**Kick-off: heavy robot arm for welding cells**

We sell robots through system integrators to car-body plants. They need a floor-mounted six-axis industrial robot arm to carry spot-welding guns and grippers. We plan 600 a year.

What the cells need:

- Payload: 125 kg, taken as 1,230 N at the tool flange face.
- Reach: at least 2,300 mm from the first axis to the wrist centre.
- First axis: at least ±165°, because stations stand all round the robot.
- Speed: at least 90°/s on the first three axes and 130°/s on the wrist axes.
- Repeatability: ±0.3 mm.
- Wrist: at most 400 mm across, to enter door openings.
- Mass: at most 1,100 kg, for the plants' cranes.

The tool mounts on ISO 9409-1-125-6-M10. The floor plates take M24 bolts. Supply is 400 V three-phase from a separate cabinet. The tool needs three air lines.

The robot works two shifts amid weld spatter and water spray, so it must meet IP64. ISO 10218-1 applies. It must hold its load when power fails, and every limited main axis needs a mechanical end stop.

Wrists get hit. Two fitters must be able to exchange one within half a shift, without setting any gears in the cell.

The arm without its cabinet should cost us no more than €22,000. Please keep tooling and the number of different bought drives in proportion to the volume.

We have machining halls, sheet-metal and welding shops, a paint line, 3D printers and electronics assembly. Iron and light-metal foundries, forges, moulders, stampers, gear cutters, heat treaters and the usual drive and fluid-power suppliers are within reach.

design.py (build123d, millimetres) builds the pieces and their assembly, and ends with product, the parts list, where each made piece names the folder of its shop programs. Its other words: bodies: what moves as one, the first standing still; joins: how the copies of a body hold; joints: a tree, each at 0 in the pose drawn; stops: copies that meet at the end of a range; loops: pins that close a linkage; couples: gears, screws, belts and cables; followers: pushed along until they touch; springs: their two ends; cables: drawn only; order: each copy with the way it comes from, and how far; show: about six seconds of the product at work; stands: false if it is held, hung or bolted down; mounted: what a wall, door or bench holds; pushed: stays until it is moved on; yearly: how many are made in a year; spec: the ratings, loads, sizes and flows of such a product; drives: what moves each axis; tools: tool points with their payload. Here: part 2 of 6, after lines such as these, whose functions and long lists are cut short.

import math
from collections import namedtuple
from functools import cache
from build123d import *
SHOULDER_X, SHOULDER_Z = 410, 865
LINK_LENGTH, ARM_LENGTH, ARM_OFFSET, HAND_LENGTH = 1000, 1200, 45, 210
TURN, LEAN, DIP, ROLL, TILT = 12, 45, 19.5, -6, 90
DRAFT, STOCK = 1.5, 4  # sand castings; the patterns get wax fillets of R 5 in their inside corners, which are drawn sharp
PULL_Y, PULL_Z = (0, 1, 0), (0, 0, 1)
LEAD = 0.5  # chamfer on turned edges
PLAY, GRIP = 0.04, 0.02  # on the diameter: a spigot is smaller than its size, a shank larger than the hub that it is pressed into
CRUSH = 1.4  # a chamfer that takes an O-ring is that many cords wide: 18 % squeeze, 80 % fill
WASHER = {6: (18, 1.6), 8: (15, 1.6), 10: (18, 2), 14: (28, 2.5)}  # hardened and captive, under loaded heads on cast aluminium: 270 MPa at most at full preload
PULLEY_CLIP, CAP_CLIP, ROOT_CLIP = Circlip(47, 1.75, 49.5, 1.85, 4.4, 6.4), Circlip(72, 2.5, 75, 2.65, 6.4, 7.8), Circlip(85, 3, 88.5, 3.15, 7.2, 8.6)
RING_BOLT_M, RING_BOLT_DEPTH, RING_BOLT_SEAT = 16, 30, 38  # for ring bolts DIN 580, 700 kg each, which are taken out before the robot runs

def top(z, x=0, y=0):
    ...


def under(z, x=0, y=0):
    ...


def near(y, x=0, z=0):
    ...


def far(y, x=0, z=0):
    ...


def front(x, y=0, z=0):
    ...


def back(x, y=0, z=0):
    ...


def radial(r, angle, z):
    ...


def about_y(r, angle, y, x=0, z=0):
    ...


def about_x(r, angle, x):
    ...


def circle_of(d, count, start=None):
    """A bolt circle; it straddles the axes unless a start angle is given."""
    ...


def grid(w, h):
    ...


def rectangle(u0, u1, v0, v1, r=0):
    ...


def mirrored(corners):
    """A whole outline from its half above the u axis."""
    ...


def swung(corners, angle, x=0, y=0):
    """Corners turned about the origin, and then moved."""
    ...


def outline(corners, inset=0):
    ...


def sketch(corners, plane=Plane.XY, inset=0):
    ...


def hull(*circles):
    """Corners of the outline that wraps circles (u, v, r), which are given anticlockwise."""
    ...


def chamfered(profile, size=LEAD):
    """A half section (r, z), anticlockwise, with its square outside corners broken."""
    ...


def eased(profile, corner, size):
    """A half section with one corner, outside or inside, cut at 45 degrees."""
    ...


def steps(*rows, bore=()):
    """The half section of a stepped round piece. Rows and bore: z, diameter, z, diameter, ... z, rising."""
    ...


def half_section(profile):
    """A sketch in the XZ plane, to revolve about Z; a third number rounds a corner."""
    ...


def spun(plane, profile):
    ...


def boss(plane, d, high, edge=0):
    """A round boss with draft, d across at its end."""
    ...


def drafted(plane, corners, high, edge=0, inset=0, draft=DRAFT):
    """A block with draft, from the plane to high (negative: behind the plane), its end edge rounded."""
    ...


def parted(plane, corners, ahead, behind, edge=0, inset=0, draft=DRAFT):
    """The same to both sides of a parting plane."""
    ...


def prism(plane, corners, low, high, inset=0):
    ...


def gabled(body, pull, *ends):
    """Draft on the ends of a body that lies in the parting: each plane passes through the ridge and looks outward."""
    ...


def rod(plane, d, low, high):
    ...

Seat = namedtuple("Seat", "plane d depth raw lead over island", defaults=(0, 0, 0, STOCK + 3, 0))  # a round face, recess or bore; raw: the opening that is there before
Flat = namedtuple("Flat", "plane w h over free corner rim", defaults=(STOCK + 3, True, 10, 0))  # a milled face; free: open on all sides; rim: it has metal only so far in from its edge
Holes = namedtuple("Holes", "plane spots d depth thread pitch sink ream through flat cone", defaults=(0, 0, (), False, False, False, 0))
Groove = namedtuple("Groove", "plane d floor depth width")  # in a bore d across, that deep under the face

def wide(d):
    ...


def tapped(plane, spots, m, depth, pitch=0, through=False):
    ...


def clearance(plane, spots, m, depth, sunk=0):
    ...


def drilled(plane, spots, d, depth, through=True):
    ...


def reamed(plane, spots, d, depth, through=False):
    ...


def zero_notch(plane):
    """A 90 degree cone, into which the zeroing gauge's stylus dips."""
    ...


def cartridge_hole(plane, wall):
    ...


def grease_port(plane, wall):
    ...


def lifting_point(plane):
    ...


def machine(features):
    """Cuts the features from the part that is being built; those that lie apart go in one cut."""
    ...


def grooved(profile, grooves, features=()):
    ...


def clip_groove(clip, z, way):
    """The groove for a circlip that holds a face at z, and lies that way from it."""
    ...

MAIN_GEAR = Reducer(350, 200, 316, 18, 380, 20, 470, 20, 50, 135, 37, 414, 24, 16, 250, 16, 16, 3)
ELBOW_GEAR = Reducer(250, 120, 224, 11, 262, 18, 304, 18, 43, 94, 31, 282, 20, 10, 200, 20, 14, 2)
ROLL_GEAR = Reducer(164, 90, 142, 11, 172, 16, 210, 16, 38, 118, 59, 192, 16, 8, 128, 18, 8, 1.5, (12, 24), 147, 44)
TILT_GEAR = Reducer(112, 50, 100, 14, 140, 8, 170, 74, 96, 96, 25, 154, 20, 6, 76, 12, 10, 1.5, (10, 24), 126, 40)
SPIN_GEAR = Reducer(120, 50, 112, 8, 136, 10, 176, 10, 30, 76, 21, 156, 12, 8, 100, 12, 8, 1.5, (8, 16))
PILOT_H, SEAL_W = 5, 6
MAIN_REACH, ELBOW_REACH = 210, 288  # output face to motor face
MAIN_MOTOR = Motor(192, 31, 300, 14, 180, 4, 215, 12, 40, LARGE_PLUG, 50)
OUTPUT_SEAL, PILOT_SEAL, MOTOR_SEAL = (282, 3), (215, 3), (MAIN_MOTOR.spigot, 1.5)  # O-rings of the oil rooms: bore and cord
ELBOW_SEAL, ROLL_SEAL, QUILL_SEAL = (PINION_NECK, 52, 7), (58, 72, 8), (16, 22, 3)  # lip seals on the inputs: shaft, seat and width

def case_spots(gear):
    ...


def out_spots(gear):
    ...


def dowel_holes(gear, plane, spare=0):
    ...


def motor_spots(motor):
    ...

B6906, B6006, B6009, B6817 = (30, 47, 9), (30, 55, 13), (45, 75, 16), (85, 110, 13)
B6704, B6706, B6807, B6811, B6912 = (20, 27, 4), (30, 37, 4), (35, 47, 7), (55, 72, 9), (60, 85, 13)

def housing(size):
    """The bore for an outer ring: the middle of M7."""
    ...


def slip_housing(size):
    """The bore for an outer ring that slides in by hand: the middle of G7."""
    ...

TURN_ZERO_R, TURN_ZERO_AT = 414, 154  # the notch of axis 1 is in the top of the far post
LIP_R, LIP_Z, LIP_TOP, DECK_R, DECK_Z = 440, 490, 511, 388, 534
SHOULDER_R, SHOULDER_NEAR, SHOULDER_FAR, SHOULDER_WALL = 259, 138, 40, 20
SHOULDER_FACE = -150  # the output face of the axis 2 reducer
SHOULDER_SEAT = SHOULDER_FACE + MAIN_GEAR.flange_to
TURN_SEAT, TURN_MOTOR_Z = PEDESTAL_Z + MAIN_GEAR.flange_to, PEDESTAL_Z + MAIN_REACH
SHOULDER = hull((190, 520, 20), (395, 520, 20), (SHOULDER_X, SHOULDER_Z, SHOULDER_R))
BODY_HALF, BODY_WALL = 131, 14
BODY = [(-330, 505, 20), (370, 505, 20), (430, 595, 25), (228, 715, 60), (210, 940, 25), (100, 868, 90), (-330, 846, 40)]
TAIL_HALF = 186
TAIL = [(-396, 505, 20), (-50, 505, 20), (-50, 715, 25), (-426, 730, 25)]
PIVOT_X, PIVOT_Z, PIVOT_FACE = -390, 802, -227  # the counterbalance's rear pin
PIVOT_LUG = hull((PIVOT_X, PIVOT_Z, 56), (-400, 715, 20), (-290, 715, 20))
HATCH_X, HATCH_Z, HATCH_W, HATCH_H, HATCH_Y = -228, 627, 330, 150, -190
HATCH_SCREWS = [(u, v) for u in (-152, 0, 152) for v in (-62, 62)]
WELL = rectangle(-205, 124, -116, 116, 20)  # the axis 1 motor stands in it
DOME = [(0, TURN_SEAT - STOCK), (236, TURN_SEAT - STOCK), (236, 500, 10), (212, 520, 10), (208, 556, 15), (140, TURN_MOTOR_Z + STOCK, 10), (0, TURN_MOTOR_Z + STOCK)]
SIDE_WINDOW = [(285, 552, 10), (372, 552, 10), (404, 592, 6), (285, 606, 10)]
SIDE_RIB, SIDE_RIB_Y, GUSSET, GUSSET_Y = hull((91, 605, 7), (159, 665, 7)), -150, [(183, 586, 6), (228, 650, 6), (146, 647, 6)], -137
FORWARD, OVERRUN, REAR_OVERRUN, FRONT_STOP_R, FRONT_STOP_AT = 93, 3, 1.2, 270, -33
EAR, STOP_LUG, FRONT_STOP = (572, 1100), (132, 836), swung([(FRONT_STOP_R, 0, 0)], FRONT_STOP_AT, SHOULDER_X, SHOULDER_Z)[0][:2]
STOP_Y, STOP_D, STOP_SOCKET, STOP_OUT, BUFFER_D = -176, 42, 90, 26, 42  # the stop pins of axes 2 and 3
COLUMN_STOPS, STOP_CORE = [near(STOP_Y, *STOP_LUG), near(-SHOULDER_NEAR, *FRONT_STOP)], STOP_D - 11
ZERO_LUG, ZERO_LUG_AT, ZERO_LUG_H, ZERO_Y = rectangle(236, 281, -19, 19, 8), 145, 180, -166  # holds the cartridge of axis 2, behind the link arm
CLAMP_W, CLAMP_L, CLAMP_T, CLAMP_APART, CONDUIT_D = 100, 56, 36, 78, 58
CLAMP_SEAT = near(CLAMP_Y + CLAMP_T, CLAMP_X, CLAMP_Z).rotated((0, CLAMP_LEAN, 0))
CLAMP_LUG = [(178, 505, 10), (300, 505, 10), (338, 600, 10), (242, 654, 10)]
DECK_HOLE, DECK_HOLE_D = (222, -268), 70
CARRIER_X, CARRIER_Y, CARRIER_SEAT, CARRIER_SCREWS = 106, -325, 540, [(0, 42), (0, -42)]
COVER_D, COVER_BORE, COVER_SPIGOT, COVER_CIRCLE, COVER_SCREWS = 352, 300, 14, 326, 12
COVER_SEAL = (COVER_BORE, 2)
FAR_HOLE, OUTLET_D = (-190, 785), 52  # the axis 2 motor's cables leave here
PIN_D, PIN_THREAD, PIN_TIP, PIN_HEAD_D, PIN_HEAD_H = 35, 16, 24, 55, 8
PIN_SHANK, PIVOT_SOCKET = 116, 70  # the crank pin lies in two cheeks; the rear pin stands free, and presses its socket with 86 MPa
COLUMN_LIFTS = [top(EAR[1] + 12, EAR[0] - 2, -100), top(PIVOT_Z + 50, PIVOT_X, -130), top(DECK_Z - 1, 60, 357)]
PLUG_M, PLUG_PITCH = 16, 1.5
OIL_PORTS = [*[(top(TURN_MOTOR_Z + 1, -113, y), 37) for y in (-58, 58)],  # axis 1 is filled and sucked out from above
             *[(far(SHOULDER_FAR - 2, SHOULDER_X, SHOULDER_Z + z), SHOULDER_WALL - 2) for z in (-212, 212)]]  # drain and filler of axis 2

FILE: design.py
COLUMN_CUTS = [
    Seat(under(TURN_SEAT), 474, raw=MAIN_GEAR.body_d - 8, over=STOCK + 1),
    Seat(under(TURN_SEAT), wide(MAIN_GEAR.body_d), 46, MAIN_GEAR.body_d - 8, CRUSH * MAIN_GEAR.cord, 1),
    tapped(under(TURN_SEAT).rotated((0, 0, TURN)), case_spots(MAIN_GEAR), MAIN_GEAR.case_m, 36),
    Seat(under(LIP_Z + 4, *DECK_HOLE), DECK_HOLE_D, 56, over=12),
    Seat(near(-SHOULDER_NEAR, SHOULDER_X, SHOULDER_Z), MAIN_GEAR.flange_d + 2, SHOULDER_NEAR + SHOULDER_SEAT - STOCK, MAIN_GEAR.flange_d - 6, 1, 1),
    Seat(near(SHOULDER_SEAT - STOCK, SHOULDER_X, SHOULDER_Z), MAIN_GEAR.flange_d + 2, STOCK, MAIN_GEAR.body_d - 8, over=0.5),
    Seat(near(SHOULDER_SEAT, SHOULDER_X, SHOULDER_Z), wide(MAIN_GEAR.body_d), 46, MAIN_GEAR.body_d - 8, CRUSH * MAIN_GEAR.cord, 1),
    tapped(near(SHOULDER_SEAT, SHOULDER_X, SHOULDER_Z), case_spots(MAIN_GEAR), MAIN_GEAR.case_m, 35),
    Seat(near(PIVOT_FACE, PIVOT_X, PIVOT_Z), 104, raw=PIN_D - 9, over=STOCK + 1),
    Seat(near(PIVOT_FACE, PIVOT_X, PIVOT_Z), PIN_D, PIVOT_SOCKET + 2, lead=1, over=1),
    tapped(near(PIVOT_FACE + PIVOT_SOCKET + 2, PIVOT_X, PIVOT_Z), [(0, 0)], PIN_THREAD, 26),
    Flat(near(HATCH_Y, HATCH_X, HATCH_Z), HATCH_W + 10, HATCH_H + 4, STOCK + 1, False, rim=37),
    Flat(near(HATCH_Y, HATCH_X + HATCH_W / 2 - 10, HATCH_Z - HATCH_H / 2 + 10), 30, 24, 12, False),  # where the dome of axis 1 comes through
    tapped(near(HATCH_Y, HATCH_X, HATCH_Z), HATCH_SCREWS, 6, 13),
    Flat(near(STOP_Y, STOP_LUG[0] + 2, STOP_LUG[1] - 19), 92, 126, free=False),
    *[Seat(face, STOP_D, STOP_SOCKET, STOP_CORE, 1, 1) for face in COLUMN_STOPS],
    Flat(CLAMP_SEAT, CLAMP_W + 8, CLAMP_L + 8, free=False),
    tapped(CLAMP_SEAT, [(CLAMP_APART / 2, 0), (-CLAMP_APART / 2, 0)], 8, 21),
    Seat(far(SHOULDER_FAR + 4, SHOULDER_X, SHOULDER_Z), COVER_D + 4, raw=COVER_BORE - 8, over=STOCK + 1),
    Seat(far(SHOULDER_FAR + 4, SHOULDER_X, SHOULDER_Z), wide(COVER_BORE), COVER_SPIGOT + 2, COVER_BORE - 8, CRUSH * COVER_SEAL[1], 1),
    tapped(far(SHOULDER_FAR + 4, SHOULDER_X, SHOULDER_Z), circle_of(COVER_CIRCLE, COVER_SCREWS), 8, 17),
    Seat(far(BODY_HALF, *FAR_HOLE), OUTLET_D, BODY_WALL + 4, lead=1),
    Flat(top(TURN_MOTOR_Z), MAIN_MOTOR.side + 4, 164, STOCK + 1, False, rim=38),
    Flat(top(TURN_MOTOR_Z), 170, MAIN_MOTOR.side + 4, STOCK + 1, False, rim=38),
    Seat(top(TURN_MOTOR_Z), wide(MAIN_MOTOR.spigot), 8, MAIN_MOTOR.spigot - 8, CRUSH * MOTOR_SEAL[1], 1),
    *[Seat(port, 26) for port, _ in OIL_PORTS],
    tapped(top(TURN_MOTOR_Z), motor_spots(MAIN_MOTOR), MAIN_MOTOR.screw, 25),
    Flat(top(CARRIER_SEAT, CARRIER_X, CARRIER_Y), 60, 124, 12, False),
    tapped(top(CARRIER_SEAT, CARRIER_X, CARRIER_Y), CARRIER_SCREWS, 8, 16),
    *[cut for face in COLUMN_LIFTS for cut in lifting_point(face)]]
COLUMN_OIL = [tapped(port, [(0, 0)], PLUG_M, wall, PLUG_PITCH, True) for port, wall in OIL_PORTS]
COLUMN_ZERO = [cartridge_hole(top(LIP_TOP + 0.7, 0, TURN_ZERO_R), 23),
               cartridge_hole(about_y(ZERO_LUG[1][0] + (ZERO_Y + 8) * math.tan(math.radians(DRAFT)), ZERO_LUG_AT, ZERO_Y, SHOULDER_X, SHOULDER_Z), 37)]
COLUMN_JIG = COLUMN_OIL + COLUMN_ZERO


def socket_core(face):
    """The hole that is cast for a stop pin."""
    return boss(face.offset(STOCK + 1).rotated((180, 0, 0)), STOP_CORE, STOP_SOCKET + STOCK - 1)


def table(r, low, high, edge):
    """A round plate that thickens toward the parting, y = 0, for draft."""
    rise = r * math.tan(math.radians(1.1))
    wedge = [(-r - 1, low, 0), (0, low - rise, 0), (r + 1, low, 0), (r + 1, high, 0), (0, high + rise, 0), (-r - 1, high, 0)]
    return spun(top(0), [(0, low - 20), (r, low - 20), (r, high - edge), (r - edge - 20, high + 20), (0, high + 20)]) & prism(front(0), wedge, -r - 1, r + 1)


@cache
def column_outside():
    side = near(0)
    with BuildPart() as column:
        add(table(LIP_R, LIP_Z, LIP_TOP, 0))
        add(table(DECK_R, LIP_Z + 8, DECK_Z, 4))
        add(parted(side, SHOULDER, SHOULDER_NEAR, SHOULDER_FAR, 8))
        add(parted(side, BODY, BODY_HALF, BODY_HALF, 12))
        add(parted(side, TAIL, TAIL_HALF, TAIL_HALF, 10))
        add(drafted(near(-100, HATCH_X, HATCH_Z), rectangle(-HATCH_W / 2 - 4, HATCH_W / 2 + 4, -HATCH_H / 2 - 3, HATCH_H / 2 + 3, 12), -100 - HATCH_Y + STOCK))
        add(parted(side, PIVOT_LUG, 176, 60, 8))
        add(boss(near(-100, PIVOT_X, PIVOT_Z), 96, -100 - PIVOT_FACE + STOCK))
        add(boss(far(0, SHOULDER_X, SHOULDER_Z), COVER_D - 4, SHOULDER_FAR + 4 + STOCK))
        add(parted(side, hull((*EAR, 22), (520, 1060, 20), (570, 1030, 20)), 124, 20, 5))
        add(parted(side, swung(hull((FRONT_STOP_R, 0, 38), (215, 70, 20), (215, -70, 20)), FRONT_STOP_AT, SHOULDER_X, SHOULDER_Z), SHOULDER_NEAR, 20, 3))
        add(drafted(side, swung(ZERO_LUG, ZERO_LUG_AT, SHOULDER_X, SHOULDER_Z), ZERO_LUG_H, 2))
        add(drafted(near(-100), hull((STOP_LUG[0] - 1.5, STOP_LUG[1], 42), (128, 780, 20), (158, 786, 14)), -100 - STOP_Y + STOCK))
        add(drafted(near(-100), CLAMP_LUG, -100 - CLAMP_SEAT.origin.Y + STOCK))
        add([drafted(near(BODY_WALL - BODY_HALF), corners, BODY_WALL - BODY_HALF - y, 2) for corners, y in ((SIDE_RIB, SIDE_RIB_Y), (GUSSET, GUSSET_Y))])
        add(drafted(near(-100), rectangle(CARRIER_X - 26, CARRIER_X + 26, 505, CARRIER_SEAT + 10, 9), -100 - CARRIER_Y + 57))
        add(spun(top(0), DOME))
        add(boss(far(PIVOT_FACE - STOCK - 1, PIVOT_X, PIVOT_Z), PIN_D - 9, PIVOT_SOCKET + 3, 4), mode=Mode.SUBTRACT)
        add([socket_core(face) for face in COLUMN_STOPS], mode=Mode.SUBTRACT)
    return column.part


@cache
def column_rooms():
    """All that the cores keep free."""
    side, axis = near(0), far(0, SHOULDER_X, SHOULDER_Z)
    seat, rim, inner = MAIN_GEAR.body_d / 2 - STOCK, MAIN_GEAR.flange_d / 2 - 3, SHOULDER_R - SHOULDER_WALL - 3
    with BuildPart() as rooms:
        add(prism(side, BODY, BODY_WALL - BODY_HALF, BODY_HALF - BODY_WALL, BODY_WALL) & prism(side, rectangle(-500, 500, DECK_Z + 10, 1000), -200, 200))
        add(prism(side, TAIL, BODY_WALL - TAIL_HALF, TAIL_HALF - BODY_WALL, BODY_WALL + 4) & prism(side, rectangle(-500, 500, DECK_Z + 10, 1000), -200, 200))
        add(prism(side, SHOULDER, SHOULDER_WALL - SHOULDER_FAR, BODY_HALF - BODY_WALL, BODY_WALL) & prism(side, rectangle(-500, 540, DECK_Z + 10, 640), -200, 200))
        add(prism(side, CLAMP_LUG, 100, -CLAMP_SEAT.origin.Y - 30, 16) & prism(side, rectangle(-500, 500, DECK_Z + 10, 1000), 0, 300))
        add([prism(side, PIVOT_LUG, -42, 138, 16), prism(side, rectangle(-403, -287, 690, 716), -42, 138)])
        add(rod(near(PIVOT_FACE, PIVOT_X, PIVOT_Z), 84, -PIVOT_SOCKET - 44, 0), mode=Mode.SUBTRACT)
        add(prism(top(0), WELL, 700, 990))
        add(rod(COLUMN_STOPS[0], 70, -STOP_SOCKET - 7, 0).cut(prism(top(0), rectangle(-100, 100, -120, 120), 700, 990)), mode=Mode.SUBTRACT)  # flat where the axis 1 motor passes
        add(prism(near(0, HATCH_X, HATCH_Z), rectangle(-HATCH_W / 2 + 27, HATCH_W / 2 - 27, -HATCH_H / 2 + 27, HATCH_H / 2 - 27, 15), 150, 215))
        add(prism(side, SIDE_WINDOW, 100, 160))
        add(spun(top(0), [(0, 400), (358, 400), (358, 518, 12), (0, 518)]))  # the cable loop's room
        add(rod(COLUMN_LIFTS[2], RING_BOLT_SEAT + 6, LIP_Z - DECK_Z, 0), mode=Mode.SUBTRACT)
        add(prism(top(0), rectangle(-335, -250, -70, 70, 20), 500, 560))
        add(spun(top(0), DOME), mode=Mode.SUBTRACT)
        add([rod(top(TURN_MOTOR_Z, *corner), 39, -4, 30) for corner in grid(MAIN_MOTOR.side, MAIN_MOTOR.side)])  # reliefs under the motor's corners, where no cutter reaches
        add(rod(axis, 2 * SHOULDER_R - 8, -SHOULDER_NEAR - 1, SHOULDER_FAR - 2), mode=Mode.SUBTRACT)
        add(spun(top(0), [(0, 430), (seat, 430), (seat, 488), (seat + 6, 494), (seat + 6, 542, 8), (130, 574, 10), (MAIN_MOTOR.spigot / 2 - STOCK, 574), (MAIN_MOTOR.spigot / 2 - STOCK, 630), (0, 630)]))
    shoulder = spun(axis, [(0, -170), (rim, -170), (rim, SHOULDER_SEAT - STOCK), (seat, SHOULDER_SEAT - STOCK), (seat, -55), (inner, -55, 12),
                           (inner, SHOULDER_FAR - SHOULDER_WALL, 10), (COVER_BORE / 2 - STOCK, SHOULDER_FAR - SHOULDER_WALL), (COVER_BORE / 2 - STOCK, 80), (0, 80)])
    return [rooms.part, shoulder]


def make_column():
    with BuildPart() as column:
        add(column_outside())
        add(column_rooms(), mode=Mode.SUBTRACT)
        machine(COLUMN_CUTS + COLUMN_JIG)
    return column.part


# ================================================================ link arm: x runs from axis 2 to axis 3, +z is its rear
LINK_OUT, LINK_CROWN, LINK_PARTING, LINK_IN, LINK_WALL = -370, -300, -252, -184, 14
LINK_ROWS = [(-70, 144, 187), (110, 127, 178), (290, 109, 167), (470, 90, 155), (650, 71, 141), (830, 54, 123), (910, 56, 131), (985, 62, 149)]  # x, half of the flat face, half of the width
LINK_FOOT = [(12, -400, 0), (8, -345, 60), (-40, -240, 100), (-62, -140, 0), (-260, -140, 0), (-260, -400, 0)]
LINK_HEAD = [(803, -400, 0), (806, -345, 50), (900, -250, 150), (990, -226, 0), (1200, -226, 0), (1200, -400, 0)]
HUB_D, HUB_Y, HUB_DOME_D, HUB_DOME_Y = 360, -202, 276, -240
ELBOW_FACE, RING_D, RING_Y, RECESS_D, RECESS_Y, POCKET_D, POCKET_Y = -178, 290, -234, 252, -214, 160, -205
CRANK, CRANK_D, CRANK_FACE, BALANCER_Y, CRANK_GAP = 185, 96, -335, -270, 47
CRANK_INNER = -184
PLATE_X, PLATE_SIDE, PLATE_RIM, PLATE_Y, PLATE_SCREWS = 551, 120, 134, -372, grid(102, 102)
BOSS_XS, BOSS_APART, BOSS_D, BOSS_Y = (286, 380, 689), 62, 30, -375
BRACKET_XS = (BOSS_XS[0], BOSS_XS[2])
BOSS_SPOTS = [(0, BOSS_APART / 2), (0, -BOSS_APART / 2)]

# Two lugs on its inner side: one meets the front stop, and one has the notch of axis 2. A third, on its rear flank, meets the rear stop
LUG_ROOT, LUG_Y, NOTCH_LUG_R, NOTCH_LUG_AT = LINK_IN - LINK_WALL + 2, SHOULDER_FACE - 2, 237.5, 35
STOP_LUG_FLANK = BUFFER_D / 2 - 1
LINK_LUGS = [swung([(165, STOP_LUG_FLANK, 5), (290, STOP_LUG_FLANK, 8), (290, 55, 12), (135, 110, 5)], FRONT_STOP_AT + FORWARD + OVERRUN - 90), swung(rectangle(170, NOTCH_LUG_R, -16, 16, 6), NOTCH_LUG_AT)]
REAR_STOP_AT = math.degrees(math.atan2(SHOULDER_X - STOP_LUG[0], STOP_LUG[1] - SHOULDER_Z))  # from the upright
REAR_LUG, REAR_LUG_Y = swung([(220, -STOP_LUG_FLANK, 5), (298, -STOP_LUG_FLANK, 8), (292, -100, 5), (220, -100, 5)], REAR_STOP_AT - LEAN - REAR_OVERRUN), LINK_IN - 8
ELBOW_ZERO = (28, -182)  # where the notch of axis 3 lies from that axis, in the forearm; the cartridge is over it when the arms are square

LINK_CUTS = [
    Seat(far(SHOULDER_FACE), HUB_D + 10, raw=MAIN_GEAR.pilot_d - 8),
    Seat(far(SHOULDER_FACE), wide(MAIN_GEAR.pilot_d), 8, MAIN_GEAR.pilot_d - 8, 1),
    tapped(far(SHOULDER_FACE), out_spots(MAIN_GEAR), MAIN_GEAR.out_m, 40),
    Seat(far(ELBOW_FACE, LINK_LENGTH), RING_D + 10),
    Seat(far(ELBOW_FACE, LINK_LENGTH), wide(ELBOW_GEAR.pilot_d), 7, lead=1),
    clearance(far(ELBOW_FACE, LINK_LENGTH), out_spots(ELBOW_GEAR), ELBOW_GEAR.out_m, ELBOW_FACE - RECESS_Y + STOCK),
    Seat(near(RECESS_Y, LINK_LENGTH), RECESS_D, raw=POCKET_D - 10, over=RECESS_Y - RING_Y + 2),
    Seat(near(CRANK_FACE, 0, CRANK), PIN_HEAD_D + 6),
    Seat(near(CRANK_FACE, 0, CRANK), PIN_D, PIN_SHANK + 2, lead=1),
    tapped(near(CRANK_FACE + PIN_SHANK + 2, 0, CRANK), [(0, 0)], PIN_THREAD, 26),
    Flat(near(PLATE_Y, PLATE_X), PLATE_SIDE + 3, PLATE_SIDE + 3, free=False),
    tapped(near(PLATE_Y, PLATE_X), PLATE_SCREWS, 4, 9),
    *[Seat(near(BOSS_Y, x, z), BOSS_D + 6) for x in BOSS_XS for _, z in BOSS_SPOTS],
    *[tapped(near(BOSS_Y, x), BOSS_SPOTS, 6, 12) for x in BRACKET_XS]]
LINK_ZERO = [cartridge_hole(near(LINK_IN - LINK_WALL, LINK_LENGTH + ELBOW_ZERO[1], -ELBOW_ZERO[0]), LINK_WALL)]
LINK_JIG = [*LINK_ZERO, zero_notch(about_y(NOTCH_LUG_R - (ZERO_Y - LUG_ROOT) * math.tan(math.radians(DRAFT)), NOTCH_LUG_AT, ZERO_Y))]


def link_section(x, face, half, inset=0):
    side = [(LINK_OUT, face, 12), (LINK_CROWN, half - 2, 100), (LINK_PARTING, half, 0), (LINK_IN, half - 3, 30)]
    return front(x) * outline(side + [(y, -z, r) for y, z, r in side[::-1]], inset)


@cache
def link_tube(inset=0):
    rows = [(x + (k == len(LINK_ROWS) - 1) * inset - (k == 0) * inset, face, half) for k, (x, face, half) in enumerate(LINK_ROWS)]
    return Solid.make_loft([link_section(*row, inset) for row in rows])


def link_body():
    tube = gabled(link_tube(), PULL_Y, back(LINK_ROWS[0][0] + 1, LINK_PARTING), front(LINK_ROWS[-1][0] - 1, LINK_PARTING))
    return tube.fuse(drafted(near(LINK_PARTING - 0.1), REAR_LUG, LINK_PARTING - REAR_LUG_Y, 2))


def link_mouths():
    """What leaves both ends open."""
    return [prism(top(0), LINK_FOOT, -260, 260), prism(top(0), LINK_HEAD, -200, 200)]


def link_slot():
    return prism(near(BALANCER_Y), [(-90, 100, 0), (10, 132, 30), (96, 138, 15), (110, 260, 0), (-90, 260, 0)], -CRANK_GAP / 2, CRANK_GAP / 2)


def link_ends():
    hub, face = HUB_D / 2, SHOULDER_FACE + STOCK
    ring = RING_D / 2
    return [spun(far(0), [(0, HUB_DOME_Y), (HUB_DOME_D / 2 - 8, HUB_DOME_Y + 2, 16), (HUB_DOME_D / 2 + 4, HUB_Y, 8), (hub + 2, HUB_Y, 10), (hub, face), (0, face)]),
            spun(far(0, LINK_LENGTH), [(0, POCKET_Y), (POCKET_D / 2 - 1, POCKET_Y, 3), (POCKET_D / 2, RECESS_Y - STOCK), (RECESS_D / 2 - 3, RECESS_Y - STOCK), (RECESS_D / 2 - 2, RING_Y),
                                       (ring + 1.5, RING_Y, 6), (ring, ELBOW_FACE + STOCK), (0, ELBOW_FACE + STOCK)])]


def link_recess():
    """The hub is hollow under its dome."""
    pilot, room = MAIN_GEAR.pilot_d / 2 - STOCK, HUB_DOME_D / 2 - LINK_WALL
    return spun(far(0), [(0, HUB_DOME_Y + LINK_WALL), (room - 5, HUB_DOME_Y + LINK_WALL + 1, 10), (room + 2, HUB_Y - 4, 5), (pilot, HUB_Y - 4, 4), (pilot, SHOULDER_FACE + 40), (0, SHOULDER_FACE + 40)])


def link_crank():
    lug = hull((0, CRANK, CRANK_D / 2 + 2), (10, 125, 25), (75, 135, 20))
    root = prism(near(0), rectangle(-60, 120, 60, CRANK - 38), -HUB_Y + 2, -LINK_CROWN)
    return parted(near(LINK_PARTING), lug, LINK_PARTING - CRANK_FACE + 2, CRANK_INNER - LINK_PARTING, 4).cut(root)


def link_pads():
    rim = rectangle(-PLATE_RIM / 2, PLATE_RIM / 2, -PLATE_RIM / 2, PLATE_RIM / 2, 14)
    return [drafted(near(LINK_OUT + 10, PLATE_X), rim, 10 + LINK_OUT - PLATE_Y + 3), *[boss(near(LINK_OUT + 4, x, z), BOSS_D, 4 + LINK_OUT - BOSS_Y + 2) for x in BOSS_XS for _, z in BOSS_SPOTS],
            *[drafted(near(LUG_ROOT), lug, LUG_ROOT - LUG_Y, 2) for lug in LINK_LUGS]]


def link_window():
    return prism(near(LINK_OUT, PLATE_X), rectangle(-42, 42, -42, 42, 15), -LINK_WALL - 6, 30)


def make_link_arm():
    with BuildPart() as link:
        add(link_body())
        add(link_tube(LINK_WALL), mode=Mode.SUBTRACT)
        add(link_mouths(), mode=Mode.SUBTRACT)
        add([*link_ends(), link_crank(), *link_pads()])
        add([link_slot(), link_window(), link_recess()], mode=Mode.SUBTRACT)
        machine(LINK_CUTS + LINK_JIG)
    return link.part


# ================================================================ forearm: x runs along axis 4
ARM_ROWS = [(-52, 105, 172, -196), (90, 105, 172, -190), (220, 105, 151, -160), (320, 103, 124, -124), (400, 97, 105, -101), (478, 86, 91, -89)]  # x, half width, top, bottom
ARM_BEVEL_Y, ARM_BEVEL_Z, ARM_WALL = 42, 33, 13
ARM_END, WRIST_D, NECK_PILOT, NECK_CIRCLE, NECK_SCREWS = 500, 216, 140, 192, 12
ELBOW_SEAT, ELBOW_RING_D, ELBOW_RING_BACK = ELBOW_FACE + ELBOW_GEAR.flange_to, 312, -69
ELBOW_MOTOR_Y = ELBOW_FACE + ELBOW_REACH
CASE_X, CASE_HALF, CASE_TOP, CASE_ROOM, CASE_FLOOR, BULKHEAD = -113, 66, 240, (42, 205), -50, -26  # the belt case
MOTOR_PITCH, MOTOR_PLATE_T = 152, 15
MOTOR_PLATE_SCREWS = [(y, z) for y in (-54, 54) for z in (-MOTOR_PITCH / 2, MOTOR_PITCH / 2)] + [(y, z) for y in (-45, 45) for z in (-227, 227)]
PORT_X, PORT_Z, PORT_Y, PORT_SIDE, PORT_SCREWS = 278, 4, -138, 88, grid(68, 68)
PORT_LUG = [(150, 136, 12), (205, 40, 20), (228, -46, 12), (328, -46, 12), (328, 52, 20), (282, 112, 20)]
ARM_STOP, PORT_POCKET = (194, 29), near(PORT_Y + 12, 226, 98).rotated((0, 10, 0))
ARM_STOP_BOSS = swung(hull((0, -22, 38.5), (0, 22, 38.5), (-10, 0, 38.5)), 0, *ARM_STOP)  # longer the way of the blow
ARM_EAR, ARM_EYE, ARM_HEEL, ARM_TOE = (-92, 250), (333, 146), (-124, -276), (28, -232)
GUARD_Y, GUARD_SCREWS = 22, [(-102, 256), (-80, 254)]
HOLDER_SEAT = near(-62, -84, 176).rotated((0, -15, 0))  # of the cable carrier
ELBOW_ROOM_Y, ELBOW_WALL_Y, ELBOW_ROOM_X, ELBOW_PORT_Y = -72, -58, -100, -78  # the grease room behind the axis 3 reducer
SHAFT_GUARD, SHAFT_GUARD_X, SHAFT_GUARD_WEB = (64, 84), (140, 350), 10  # a cast sleeve on a web keeps the cables off the drive shafts
PLATE_DOWEL, PLATE_DOWELS, JACK_Z = (6, 20), [(22, 227), (-22, -227)], 6
TOE_BOSS, TOE_BOSS_D, TOE_BOSS_Y = (ELBOW_ZERO[0], ELBOW_ZERO[1] - ARM_OFFSET), 28, -172
ARM_OUTLET = (205, 72)  # the motor cables leave on the far side
ARM_WEB, RETAINER_Z = (466, 490), 43.5  # the web for the roll tube's front bearing; two screws with wide washers hold its rear one
ROLL_BEARING_X, ARM_LIFT = CASE_FLOOR + 2, top(ARM_EYE[1] + 14, ARM_EYE[0])  # a ring bolt in the eye holds the forearm while it is fitted

ARM_CUTS = [
    Seat(near(ELBOW_SEAT, 0, -ARM_OFFSET), ELBOW_RING_D + 8, raw=ELBOW_GEAR.body_d - 8),
    Seat(near(ELBOW_SEAT, 0, -ARM_OFFSET), wide(ELBOW_GEAR.body_d), 52, ELBOW_GEAR.body_d - 8, CRUSH * ELBOW_GEAR.cord),
    Seat(near(ELBOW_ROOM_Y, 0, -ARM_OFFSET), ELBOW_SEAL[1], ELBOW_SEAL[2] + 1, ELBOW_SEAL[1] - 8, 1, 2),
    tapped(near(ELBOW_SEAT, 0, -ARM_OFFSET), case_spots(ELBOW_GEAR), ELBOW_GEAR.case_m, 24),
    Flat(near(PORT_Y, PORT_X, PORT_Z), PORT_SIDE + 2, PORT_SIDE + 2, free=False),
    Seat(near(PORT_Y, PORT_X, PORT_Z), CONDUIT_D - 2, 52, lead=1),
    tapped(near(PORT_Y, PORT_X, PORT_Z), PORT_SCREWS, 6, 14),
    Flat(PORT_POCKET, 78, 34, 56, False),
    Flat(near(STOP_Y, ARM_STOP[0] - 5, ARM_STOP[1]), 94, 126, free=False),
    Seat(near(STOP_Y, *ARM_STOP), STOP_D, STOP_SOCKET, STOP_CORE, 1, 1),
    Flat(HOLDER_SEAT, 32, 124, free=False),
    tapped(HOLDER_SEAT, CARRIER_SCREWS, 8, 16),
    Flat(far(ELBOW_MOTOR_Y, 0, -ARM_OFFSET), 230, 230, free=False),
    Seat(far(ELBOW_MOTOR_Y, 0, -ARM_OFFSET), wide(MAIN_MOTOR.spigot), 8, MAIN_MOTOR.spigot - 8, 1),
    tapped(far(ELBOW_MOTOR_Y, 0, -ARM_OFFSET), motor_spots(MAIN_MOTOR), MAIN_MOTOR.screw, 25),
    Seat(far(ARM_ROWS[2][1], *ARM_OUTLET), OUTLET_D, ARM_WALL + 3, lead=1),
    Flat(far(GUARD_Y, -90, 262), 90, 40, free=False),
    tapped(far(GUARD_Y), [(x, -z) for x, z in GUARD_SCREWS], 6, 13),
    Flat(back(CASE_X), -2 * ELBOW_RING_BACK, 2 * CASE_TOP + 8, 16, False),
    Seat(back(CASE_FLOOR), housing(B6009), B6009[2] + 2, 60, 1),
    *[Seat(back(ROLL_BEARING_X, 0, z), 24, over=3) for z in (RETAINER_Z, -RETAINER_Z)],
    tapped(back(ROLL_BEARING_X), [(0, RETAINER_Z), (0, -RETAINER_Z)], 6, 16),
    tapped(back(CASE_X), MOTOR_PLATE_SCREWS, 8, 19),
    reamed(back(CASE_X), PLATE_DOWELS, PLATE_DOWEL[0], PLATE_DOWEL[1] / 2),
    Seat(front(ARM_END), WRIST_D + 10, raw=NECK_PILOT - 8),
    Seat(front(ARM_END), wide(NECK_PILOT), 8, NECK_PILOT - 8, 1),
    Seat(front(ARM_WEB[1]), slip_housing(B6009), ARM_WEB[1] - ARM_WEB[0] + 1, B6009[1] - 8, 1, 1),
    tapped(front(ARM_END), circle_of(NECK_CIRCLE, NECK_SCREWS), 10, 22),
    *lifting_point(ARM_LIFT)]
ARM_PORTS = [grease_port(about_y(ELBOW_RING_D / 2 + 1.6, angle, ELBOW_PORT_Y, 0, -ARM_OFFSET), 32) for angle in (130, 230)]
ARM_JIG = [*ARM_PORTS, zero_notch(near(TOE_BOSS_Y, *TOE_BOSS)), drilled(under(ARM_HEEL[1] - 30, CASE_X - JACK_Z), [(0, 0)], 11, 63)]  # the last lets a key reach the lower jack screw


def arm_section(x, half, high, low, inset=0):
    side = [(half - ARM_BEVEL_Y, high - 2, 30), (half, high - ARM_BEVEL_Z, 16), (half, low + ARM_BEVEL_Z, 16), (half - ARM_BEVEL_Y, low + 2, 30)]
    return front(x) * outline([(0, high, 0), *side, (0, low, 0), *[(-y, z, r) for y, z, r in side[::-1]]], inset)


def arm_ring(end):
    return boss(near(end, 0, -ARM_OFFSET), ELBOW_RING_D, end - ELBOW_SEAT + STOCK)


@cache
def arm_outside():
    side = near(0)
    with BuildPart() as arm:
        add(Solid.make_loft([arm_section(*row) for row in ARM_ROWS]) & prism(top(0), [(-51, 0, 0), (-47, -120, 0), (520, -120, 0), (520, 120, 0), (-47, 120, 0)], -300, 300))
        add(gabled(spun(front(0), [(0, 436), (80, 436), (WRIST_D / 2, 474, 8), (WRIST_D / 2, ARM_END + 10), (0, ARM_END + 10)]), PULL_Y, front(ARM_END + STOCK + 2)))
        add(parted(side, [(CASE_X - STOCK - 1, -CASE_TOP, 6), (-60, -CASE_TOP, 20), (-20, -180, 6), (-20, 160, 6), (-60, CASE_TOP, 20), (CASE_X - STOCK - 1, CASE_TOP, 6)], CASE_HALF, CASE_HALF, 3))
        add(arm_ring(0))
        add(drafted(far(0, 0, -ARM_OFFSET), rectangle(-104, 104, -104, 104, 20), ELBOW_MOTOR_Y + STOCK))
        add(drafted(near(-60), PORT_LUG, -60 - PORT_Y + STOCK, 3))
        add(drafted(near(-60), ARM_STOP_BOSS, -60 - STOP_Y + STOCK, inset=(PORT_Y + 60) * math.tan(math.radians(DRAFT))))
        add(parted(side, hull((ARM_EAR[0], ARM_EAR[1], 21), (-95, 215, 17), (-70, 215, 17)), 58, GUARD_Y + 3, 2))
        add(parted(side, hull((*ARM_EYE, 22), (300, 100, 10), (355, 85, 10)), 26, 26, 8))
        add(parted(side, hull((*ARM_HEEL, 30), (-70, -240, 14), (-95, -240, 14)), 40, 40, 10))
        add(parted(side, hull((*ARM_TOE, 26), (50, -160, 20), (-5, -160, 20)), 112, 20, 5))
        add(boss(near(-100, *TOE_BOSS), TOE_BOSS_D, -100 - TOE_BOSS_Y, 2))
        add(socket_core(near(STOP_Y, *ARM_STOP)), mode=Mode.SUBTRACT)
    return arm.part


@cache
def arm_rooms():
    """All that the cores keep free."""
    axis, seat = far(0, 0, -ARM_OFFSET), ELBOW_GEAR.body_d / 2 - STOCK
    with BuildPart() as rooms:
        add(Solid.make_loft([arm_section(*row, ARM_WALL) for row in ARM_ROWS]) & prism(top(0), rectangle(BULKHEAD, 452, -120, 120), -300, 300))
        add([rod(front(0), SHAFT_GUARD[1], *SHAFT_GUARD_X), prism(front(0), rectangle(-SHAFT_GUARD_WEB / 2, SHAFT_GUARD_WEB / 2, -200, 0), *SHAFT_GUARD_X)], mode=Mode.SUBTRACT)
        add(rod(front(0), SHAFT_GUARD[0], SHAFT_GUARD_X[0] - 5, SHAFT_GUARD_X[1] + 5))
        add(arm_ring(ELBOW_WALL_Y), mode=Mode.SUBTRACT)
        add(rod(near(STOP_Y, *ARM_STOP), 70, -STOP_SOCKET - 7, 0), mode=Mode.SUBTRACT)  # the stop pin's socket reaches into the room
        add(prism(axis, rectangle(-104, 104, -104, 104, 20), ELBOW_MOTOR_Y - 32, 130), mode=Mode.SUBTRACT)
        add(spun(axis, [(0, -165), (seat, -165), (seat, -82), (ELBOW_SEAL[1] / 2 - STOCK, -82), (ELBOW_SEAL[1] / 2 - STOCK, -50), (0, -50)]))
        add(rod(axis, 2 * seat, -90, ELBOW_ROOM_Y) & prism(axis, rectangle(ELBOW_ROOM_X, 200, -200, 200), -100, 0))
        add(spun(axis, [(0, 60), (56, 60), (56, 90), (MAIN_MOTOR.spigot / 2 - STOCK, 90), (MAIN_MOTOR.spigot / 2 - STOCK, 140), (0, 140)]))
        add([rod(front(0), NECK_PILOT - 2 * STOCK, 440, ARM_WEB[0]), rod(front(0), B6009[1] - 2 * STOCK, *ARM_WEB), rod(front(0), NECK_PILOT - 2 * STOCK, ARM_WEB[1], ARM_END + 40)])
        add([rod(front(0), 64, CASE_FLOOR - 5, 0), rod(front(0), 96, CASE_X - 20, CASE_FLOOR)])
        add(prism(front(0), rectangle(-CASE_ROOM[0], CASE_ROOM[0], -CASE_ROOM[1], CASE_ROOM[1], 30), CASE_X - 20, CASE_FLOOR))
        add(prism(front(0), rectangle(ELBOW_RING_BACK, 50, -CASE_ROOM[1] - 8, CASE_ROOM[1] + 8, 4), CASE_X - 70, CASE_X - STOCK - 1.5))
    return rooms.part


def make_forearm():
    with BuildPart() as arm:
        add(arm_outside())
        add(arm_rooms(), mode=Mode.SUBTRACT)
        machine(ARM_CUTS + ARM_JIG)
    return arm.part


# ================================================================ wrist neck and root: z is the forearm's x
# The wrist is built and set on the bench, and comes off as one unit with the neck's twelve bolts: its three input sleeves slide on the splined ends of the forearm's shafts
NECK_FLANGE, NECK_WAIST_D, NECK_END, ROOT_END, ROOT_PILOT, ROOT_CIRCLE, ROOT_SCREWS, ROOT_FLOOR = 524, 166, 704, 828, 110, 144, 12, 720
ROLL_FACE = ROOT_END + ROLL_GEAR.flange_to  # the output face of the axis 4 reducer
NECK_OUTSIDE = [(WRIST_D / 2, NECK_FLANGE), (NECK_WAIST_D / 2, NECK_FLANGE, 4), (NECK_WAIST_D / 2, 574, 20), (WRIST_D / 2 - 3, 614), (WRIST_D / 2, 640)]
NECK_INSIDE = [(ROOT_PILOT / 2 - 3, 672), (92, 668, 8), (92, 622, 20), (69, 580, 20), (60, ARM_END + 10)]
NECK = [(NECK_PILOT / 2 - PLAY / 2 - 1, ARM_END - PILOT_H), (NECK_PILOT / 2 - PLAY / 2, ARM_END - PILOT_H + 1), (NECK_PILOT / 2 - PLAY / 2, ARM_END), (WRIST_D / 2 - 1, ARM_END), (WRIST_D / 2, ARM_END + 1),
        (WRIST_D / 2, NECK_FLANGE - 1), (WRIST_D / 2 - 1, NECK_FLANGE), *NECK_OUTSIDE[1:], (WRIST_D / 2, NECK_END - 1), (WRIST_D / 2 - 1, NECK_END),
        (ROOT_PILOT / 2 + 1, NECK_END), (ROOT_PILOT / 2, NECK_END - 1), (ROOT_PILOT / 2, 672), *NECK_INSIDE[1:], (60, ARM_END - PILOT_H)]
NECK_HOLES = [clearance(under(ARM_END), circle_of(NECK_CIRCLE, NECK_SCREWS), 10, NECK_FLANGE - ARM_END), tapped(top(NECK_END), circle_of(ROOT_CIRCLE, ROOT_SCREWS), 10, 22)]
ROOT_BACK, ROOT_BOSS_D, ROOT_THROAT, ROLL_SEAL_X, ROOT_BEARING_X = 679, 100, ROLL_SEAL[1] - 6, 681, 698  # the boss for the roll sleeve's seal and bearing
ROOT_BORE = (ROOT_BACK, ROOT_THROAT, ROLL_SEAL_X, ROLL_SEAL[1], ROLL_SEAL_X + ROLL_SEAL[2] + 1, 78, ROOT_BEARING_X, housing(B6912), ROOT_FLOOR, wide(ROLL_GEAR.body_d), ROOT_END)
ROOT = chamfered(eased(steps(ROOT_BACK, ROOT_BOSS_D, NECK_END - PILOT_H, ROOT_PILOT - PLAY, NECK_END, WRIST_D, ROOT_END, bore=ROOT_BORE), (wide(ROLL_GEAR.body_d) / 2, ROOT_END), CRUSH * ROLL_GEAR.cord), 0.8)
ROOT_GROOVE, ROOT_SEAM = clip_groove(ROOT_CLIP, ROOT_BEARING_X + B6912[2], 1), (WRIST_D, WRIST_D - 2, ROOT_END - 14, 2)
ROOT_HOLES = [clearance(under(NECK_END), circle_of(ROOT_CIRCLE, ROOT_SCREWS), 10, ROOT_FLOOR - NECK_END), tapped(top(ROOT_END), case_spots(ROLL_GEAR), ROLL_GEAR.case_m, 21)]
ROOT_PORTS = [grease_port(radial(WRIST_D / 2, angle, ROOT_FLOOR + 19), 23) for angle in (55, -55)]
# The tab over the joint holds the cartridge of axis 4, and is held by the two top screws of the reducer's case
GAUGE_HOLDER, GAUGE_HOLDER_T, GAUGE_HOLDER_SINK = rectangle(-30, 30, ROLL_GEAR.out_d / 2 + 2, ROLL_GEAR.flange_d / 2, 4), 15, 8.5
GAUGE_HOLDER_HOLES = [clearance(top(GAUGE_HOLDER_T), case_spots(ROLL_GEAR)[3:5], ROLL_GEAR.case_m, GAUGE_HOLDER_T, GAUGE_HOLDER_SINK)]
GAUGE_HOLDER_ZERO = [cartridge_hole(far(ROLL_GEAR.flange_d / 2, 0, GAUGE_HOLDER_T / 2), 21)]


def make_wrist_neck():
    with BuildPart() as neck:
        revolve(half_section(NECK), Axis.Z)
        machine(NECK_HOLES)
    return neck.part


def make_wrist_root():
    return grooved(ROOT, [ROOT_GROOVE, ROOT_SEAM], ROOT_HOLES + ROOT_PORTS)


def make_gauge_holder():
    return milled(GAUGE_HOLDER, GAUGE_HOLDER_T, GAUGE_HOLDER_HOLES + GAUGE_HOLDER_ZERO)


# ================================================================ wrist fork: the origin is the wrist centre
FORK_R, FORK_REAR, FORK_GAP, FORK_THROAT, FORK_NEAR, FORK_FAR = 92, ROLL_FACE - ARM_LENGTH, 100, -176, -157, 120
CROSS_X = -276  # the cross shafts' axis
FORK_ROWS = [(-322, -86, 86, 86, 48, 48), (-276, -92, 104, 90, 48, 48), (-226, -97, 116, 91, 44, 42), (-120, -149, 116, FORK_R, 20, 22), (-70, FORK_NEAR, 116, FORK_R, 5, 5), (0, FORK_NEAR, 116, FORK_R, 5, 5)]  # x, near, far, half height, bevel across and down
CAP_Y, CAP_D, CAP_BOSS, END_COVER = -101, 72, 51, (80, 8)  # a rubber end cover shuts the bore, and stands 1 proud
CAP_SHIM, CAP_ENDS = (56, CAP_D, 1), (57, 86)  # behind it a circlip and a shim hold the bearing cap
CAP_MOUTH = near(CAP_Y + END_COVER[1] - 1, CROSS_X)
FORK_WEDGE = [(-232, -100, 42), (-121, -148, 5)]  # stiffens the near cheek, from the boss of the cap on: x, crest, half height
TILT_FACE, TILT_PORT_Y = -58, -120  # the output face of the axis 5 reducer, which reaches into the head; its grease plug

TILT_SEAT = TILT_FACE - TILT_GEAR.flange_from
CARTRIDGE_D, CARTRIDGE_NOSE, CARTRIDGE_SEAT, CARTRIDGE_END, CARTRIDGE_CIRCLE = 58, 40, 96, 118, 71
HOOD_BELLY_X = -120  # from here on the hood has its full width, for the tension rollers
HOOD_RIM = hull((CROSS_X, 0, 57), (HOOD_BELLY_X, 0, 75), (0, 0, 75), (HOOD_BELLY_X, 0, 75))
HOOD_SCREWS = [(CROSS_X - 51, 0), (68, 0)] + [(x, way * z) for x, z in ((CROSS_X, 51), (-184, 62), (-92, 68), (0, 68)) for way in (1, -1)]
FORK_BOLT_SEAT = FORK_REAR + 24
ROLLER_SCREWS = [(-72, 13.1), (HOOD_BELLY_X, -13.1)]  # of the belts' tension rollers
HOOD_DOWEL, HOOD_DOWELS = (5, 16), [(-230, 57), (-46, -68)]
TILT_ZERO_R = 84  # the cartridge of axis 5 looks through the far cheek at the head's side
BUMPER_D, BUMPER_H, BUMPER_Z = 16, 6, 82  # the head meets these in the fork's throat, at 122 degrees either way


def throat(z):
    return front(FORK_THROAT - abs(z) * math.tan(math.radians(DRAFT)), 0, z).rotated((0, -math.copysign(DRAFT, z), 0))


FORK_CUTS = [
    Seat(back(FORK_REAR), 2 * FORK_R + 8, raw=74),
    Seat(back(FORK_REAR), ROLL_GEAR.pilot_d, 7, 74, 1),
    dowel_holes(ROLL_GEAR, back(FORK_REAR)),
    Seat(near(CAP_Y, CROSS_X), 2 * CAP_BOSS + 6, raw=CAP_D - 6),
    Seat(near(CAP_Y, CROSS_X), END_COVER[0], END_COVER[1] - 1, CAP_D - 6, 1),
    Seat(CAP_MOUTH, wide(CAP_D), 41, CAP_D - 6, LEAD),
    Groove(CAP_MOUTH, CAP_D, CAP_CLIP.floor, -CAP_MOUTH.origin.Y - CAP_ENDS[1] - CAP_SHIM[2] - CAP_CLIP.t, CAP_CLIP.slot),
    Seat(near(TILT_SEAT), TILT_GEAR.flange_d + 1, raw=TILT_GEAR.body_d - 6, over=TILT_SEAT - FORK_NEAR + 2),
    Seat(near(TILT_SEAT), wide(TILT_GEAR.body_d), -FORK_GAP - TILT_SEAT + 2, TILT_GEAR.body_d - 6, CRUSH * TILT_GEAR.cord),
    tapped(near(TILT_SEAT), case_spots(TILT_GEAR), TILT_GEAR.case_m, 15),
    Flat(far(FORK_FAR, -125), 440, 170),
    Seat(far(FORK_FAR), housing(B6817), FORK_FAR - CARTRIDGE_END + B6817[2], 98, 1),
    Seat(far(FORK_FAR, CROSS_X), B6817[0] + 1, FORK_FAR - CARTRIDGE_SEAT, CARTRIDGE_D - 6),
    Seat(far(CARTRIDGE_SEAT, CROSS_X), CARTRIDGE_D, 54, CARTRIDGE_D - 6, 1),
    tapped(far(CARTRIDGE_SEAT, CROSS_X), circle_of(CARTRIDGE_CIRCLE, 6), 5, 12),
    tapped(far(FORK_FAR), ROLLER_SCREWS, 6, 13),
    reamed(far(FORK_FAR), HOOD_DOWELS, HOOD_DOWEL[0], HOOD_DOWEL[1] / 2 + 2),
    tapped(far(FORK_FAR), HOOD_SCREWS, 5, 12)]
FORK_BOLTS = [clearance(back(FORK_REAR), out_spots(ROLL_GEAR), ROLL_GEAR.out_m, FORK_BOLT_SEAT - FORK_REAR),
              Holes(front(FORK_THROAT), out_spots(ROLL_GEAR), WASHER[ROLL_GEAR.out_m][0] + 1, FORK_THROAT - FORK_BOLT_SEAT, flat=True)]
FORK_ZERO = [cartridge_hole(far(FORK_FAR, TILT_ZERO_R), FORK_FAR - FORK_GAP)]
FORK_PORTS = [grease_port(front(FORK_R, TILT_PORT_Y), 22), *[grease_port(throat(z), 22) for z in (28, -28)]]  # for the axis 5 reducer, and for the bevel gears
FORK_BUMPERS = [tapped(throat(z), [(0, 0)], 6, 12) for z in (BUMPER_Z, -BUMPER_Z)]
FORK_JIG = FORK_ZERO + FORK_PORTS + FORK_BUMPERS


def fork_half(y0, y1, high, across, down):
    """The upper half of a section, from the parting on the far side to the parting on the near side."""
    return [(y1, 0, 0), (y1 - 2, high - down, 2 * down / 3), (y1 - across, high, 2 * down / 3), (y0 + across, high, 2 * down / 3), (y0 + 2, high - down, 2 * down / 3), (y0, 0, 0)]


def fork_section(x, *row):
    half = fork_half(*row)
    return front(x) * outline(half + [(y, -z, r) for y, z, r in half[-2:0:-1]])


def wedge_section(x, crest, high):
    return front(x) * outline([(crest, 0, 0), *mirrored([(crest + high / 30, high, 0), (crest + 12, high + 6, 0)])])


@cache
def fork_outside():
    seat = FORK_FAR + STOCK
    with BuildPart() as fork:
        add(Solid.make_loft([fork_section(*row) for row in FORK_ROWS], ruled=True))
        revolve(sketch(fork_half(*FORK_ROWS[-1][1:]), front(0)), Axis.Y, 180)
        add(gabled(spun(front(0), [(0, FORK_REAR - 10), (FORK_R, FORK_REAR - 10), (FORK_R, -300, 40), (84, -262), (0, -262)]), PULL_Z, back(FORK_REAR - STOCK - 1.5)))
        add(gabled(prism(far(0), HOOD_RIM, 60, seat + 3), PULL_Z, far(seat + 1, CROSS_X / 2)))
        add(gabled(prism(far(0), hull((60, 0, 16), (TILT_ZERO_R - 1, 0, 11)), FORK_GAP + 8, seat + 3), PULL_Z, far(seat + 0.5, TILT_ZERO_R)))
        add(gabled(prism(near(0, CROSS_X), [(*p, 8) for p in circle_of(2 * CAP_BOSS, 8, 0)], 60, 6 - CAP_Y), PULL_Z, near(CAP_Y - STOCK, CROSS_X)))
        add(Solid.make_loft([wedge_section(*row) for row in FORK_WEDGE], ruled=True))
        add(parted(top(0), rectangle(FORK_THROAT, 200, -FORK_GAP, FORK_GAP, 12), 100, 100, draft=-DRAFT), mode=Mode.SUBTRACT)
    return fork.part


@cache
def fork_rooms():
    """The bevel gears' room and the cored bores."""
    with BuildPart() as rooms:
        add(prism(top(0), rectangle(CROSS_X - 42, FORK_THROAT - 22, -56, 44, 10), -39, 39))
        add(prism(top(0), rectangle(CROSS_X + 50, FORK_THROAT - 14, 20, FORK_GAP + 2, 10), -39, 39))
        add(rod(front(0), 76, FORK_REAR - 30, CROSS_X - 20))
        add(rod(near(0, CROSS_X), CAP_D - 6, 40, 135))
        add(rod(far(0, CROSS_X), CARTRIDGE_D - 6, 30, 150))
    tilt, rim = TILT_GEAR.body_d / 2 - 3, TILT_GEAR.flange_d / 2 - 3
    return [rooms.part, spun(far(0), [(0, -185), (rim, -185), (rim, TILT_SEAT - 3), (tilt, TILT_SEAT - 3), (tilt, 0), (50, 0), (50, 150), (0, 150)])]


def make_wrist_fork():
    with BuildPart() as fork:
        add(fork_outside())
        add(fork_rooms(), mode=Mode.SUBTRACT)
        machine(FORK_CUTS + FORK_BOLTS + FORK_JIG)
    return fork.part


# ================================================================ swivel head: x runs along axis 6
BARREL_D, NOSE_D, NOSE_END, SPIN_FACE = 168, 194, 188, 186
SPIN_SEAT = SPIN_FACE - SPIN_GEAR.flange_to
HEAD_SIDE, HEAD_POCKET, HEAD_FLOOR = -96, TILT_GEAR.body_d + 4, TILT_FACE + 24  # the pocket for the axis 5 reducer
NOSE_ROOT, NOSE_FULL, SPIN_ZERO_X, SPIN_ZERO_AT = (BARREL_D / 2 - 8, 10), 104, 181.5, 140
NOSE_SLOPE = (NOSE_D / 2 - NOSE_ROOT[0]) / (NOSE_FULL - NOSE_ROOT[1])
NOSE_PAD, NOSE_PAD_W, NOSE_PAD_L, NOSE_PAD_APART = near(-NOSE_D / 2 - 2, 171, 8), 24, 60, 36  # takes a dial gauge; two screws keep its threads clean
NOSE_PAD_HOLES = tapped(NOSE_PAD, [(0, NOSE_PAD_APART / 2), (0, -NOSE_PAD_APART / 2)], 4, 7)
HEAD_CUTS = [
    Flat(NOSE_PAD, NOSE_PAD_W + 8, NOSE_PAD_L + 8, 4, False), NOSE_PAD_HOLES,
    Seat(near(HEAD_SIDE), BARREL_D + 4, raw=HEAD_POCKET - 6),
    Seat(near(HEAD_SIDE), HEAD_POCKET, TILT_FACE - HEAD_SIDE - 3, HEAD_POCKET - 6, 1, 1),
    Seat(near(TILT_FACE - 3), HEAD_POCKET, 3, TILT_GEAR.pilot_d - 6, over=0.5),
    Seat(near(TILT_FACE), TILT_GEAR.pilot_d, 7, TILT_GEAR.pilot_d - 6, 1, 1),
    tapped(near(TILT_FACE), out_spots(TILT_GEAR), TILT_GEAR.out_m, HEAD_FLOOR - TILT_FACE, through=True),
    dowel_holes(TILT_GEAR, near(TILT_FACE)),
    Seat(far(CARTRIDGE_SEAT), 150, raw=CARTRIDGE_D - 6),
    Seat(far(CARTRIDGE_SEAT), CARTRIDGE_D, 28, CARTRIDGE_D - 6, 1),
    tapped(far(CARTRIDGE_SEAT), circle_of(CARTRIDGE_CIRCLE, 6), 5, 12),
    Seat(front(NOSE_END), NOSE_D + 8, raw=SPIN_GEAR.flange_d - 6),
    Seat(front(NOSE_END), SPIN_GEAR.flange_d + 1, NOSE_END - SPIN_SEAT, SPIN_GEAR.body_d - 6, 1),
    Seat(front(SPIN_SEAT), wide(SPIN_GEAR.body_d), 30, SPIN_GEAR.body_d - 6, CRUSH * SPIN_GEAR.cord),
    tapped(front(SPIN_SEAT), case_spots(SPIN_GEAR), SPIN_GEAR.case_m, 17)]
HEAD_ZERO = [cartridge_hole(about_x(NOSE_D / 2, SPIN_ZERO_AT, SPIN_ZERO_X), 9)]
HEAD_PORTS = [grease_port(about_x(NOSE_D / 2, angle, 117), 18) for angle in (50, -50)]
HEAD_JIG = [*HEAD_ZERO, *HEAD_PORTS, zero_notch(far(NOSE_ROOT[0] + (TILT_ZERO_R - NOSE_ROOT[1]) * NOSE_SLOPE, TILT_ZERO_R).rotated((0, 0, math.degrees(math.atan(NOSE_SLOPE)))))]


@cache
def head_outside():
    end, r = CARTRIDGE_SEAT + 7, BARREL_D / 2
    with BuildPart() as head:
        add(gabled(spun(far(0), [(0, -end), (r - 8, -end), (r, 14 - end, 10), (r, end - 16, 10), (60, end), (0, end)]), PULL_Z, far(end - 2.5), near(2.5 - end)))
        add(gabled(spun(front(0), [(0, 10), NOSE_ROOT, (NOSE_D / 2, NOSE_FULL, 60), (NOSE_D / 2, NOSE_END + 8), (0, NOSE_END + 8)]), PULL_Z, front(NOSE_END + 5.5)))
        x, y, z = NOSE_PAD.origin
        add(parted(top(0), rectangle(x - NOSE_PAD_W / 2, x + NOSE_PAD_W / 2, y - 3, y + 14), NOSE_PAD_L / 2 + z, NOSE_PAD_L / 2 - z))
    return head.part


@cache
def head_rooms():
    seat, rim = SPIN_GEAR.body_d / 2 - 3, SPIN_GEAR.flange_d / 2 - 2.5
    with BuildPart() as rooms:
        add(spun(far(0), [(0, -50), (70, -50), (70, 70, 12), (CARTRIDGE_D / 2 - 3, 70), (CARTRIDGE_D / 2 - 3, 125), (0, 125)]))
        add(spun(front(0), [(0, 20), (60, 20), (80, 100, 10), (80, 128, 6), (seat, 128), (seat, SPIN_SEAT + 3), (rim, SPIN_SEAT + 3), (rim, 225), (0, 225)]))
        add(rod(far(0), BARREL_D - 2, -110, HEAD_FLOOR), mode=Mode.SUBTRACT)
        add(spun(far(0), [(0, -125), (HEAD_POCKET / 2 - 3, -125), (HEAD_POCKET / 2 - 3, TILT_FACE - 3), (TILT_GEAR.pilot_d / 2 - 3, TILT_FACE - 3), (TILT_GEAR.pilot_d / 2 - 3, -20), (0, -20)]))
    return rooms.part
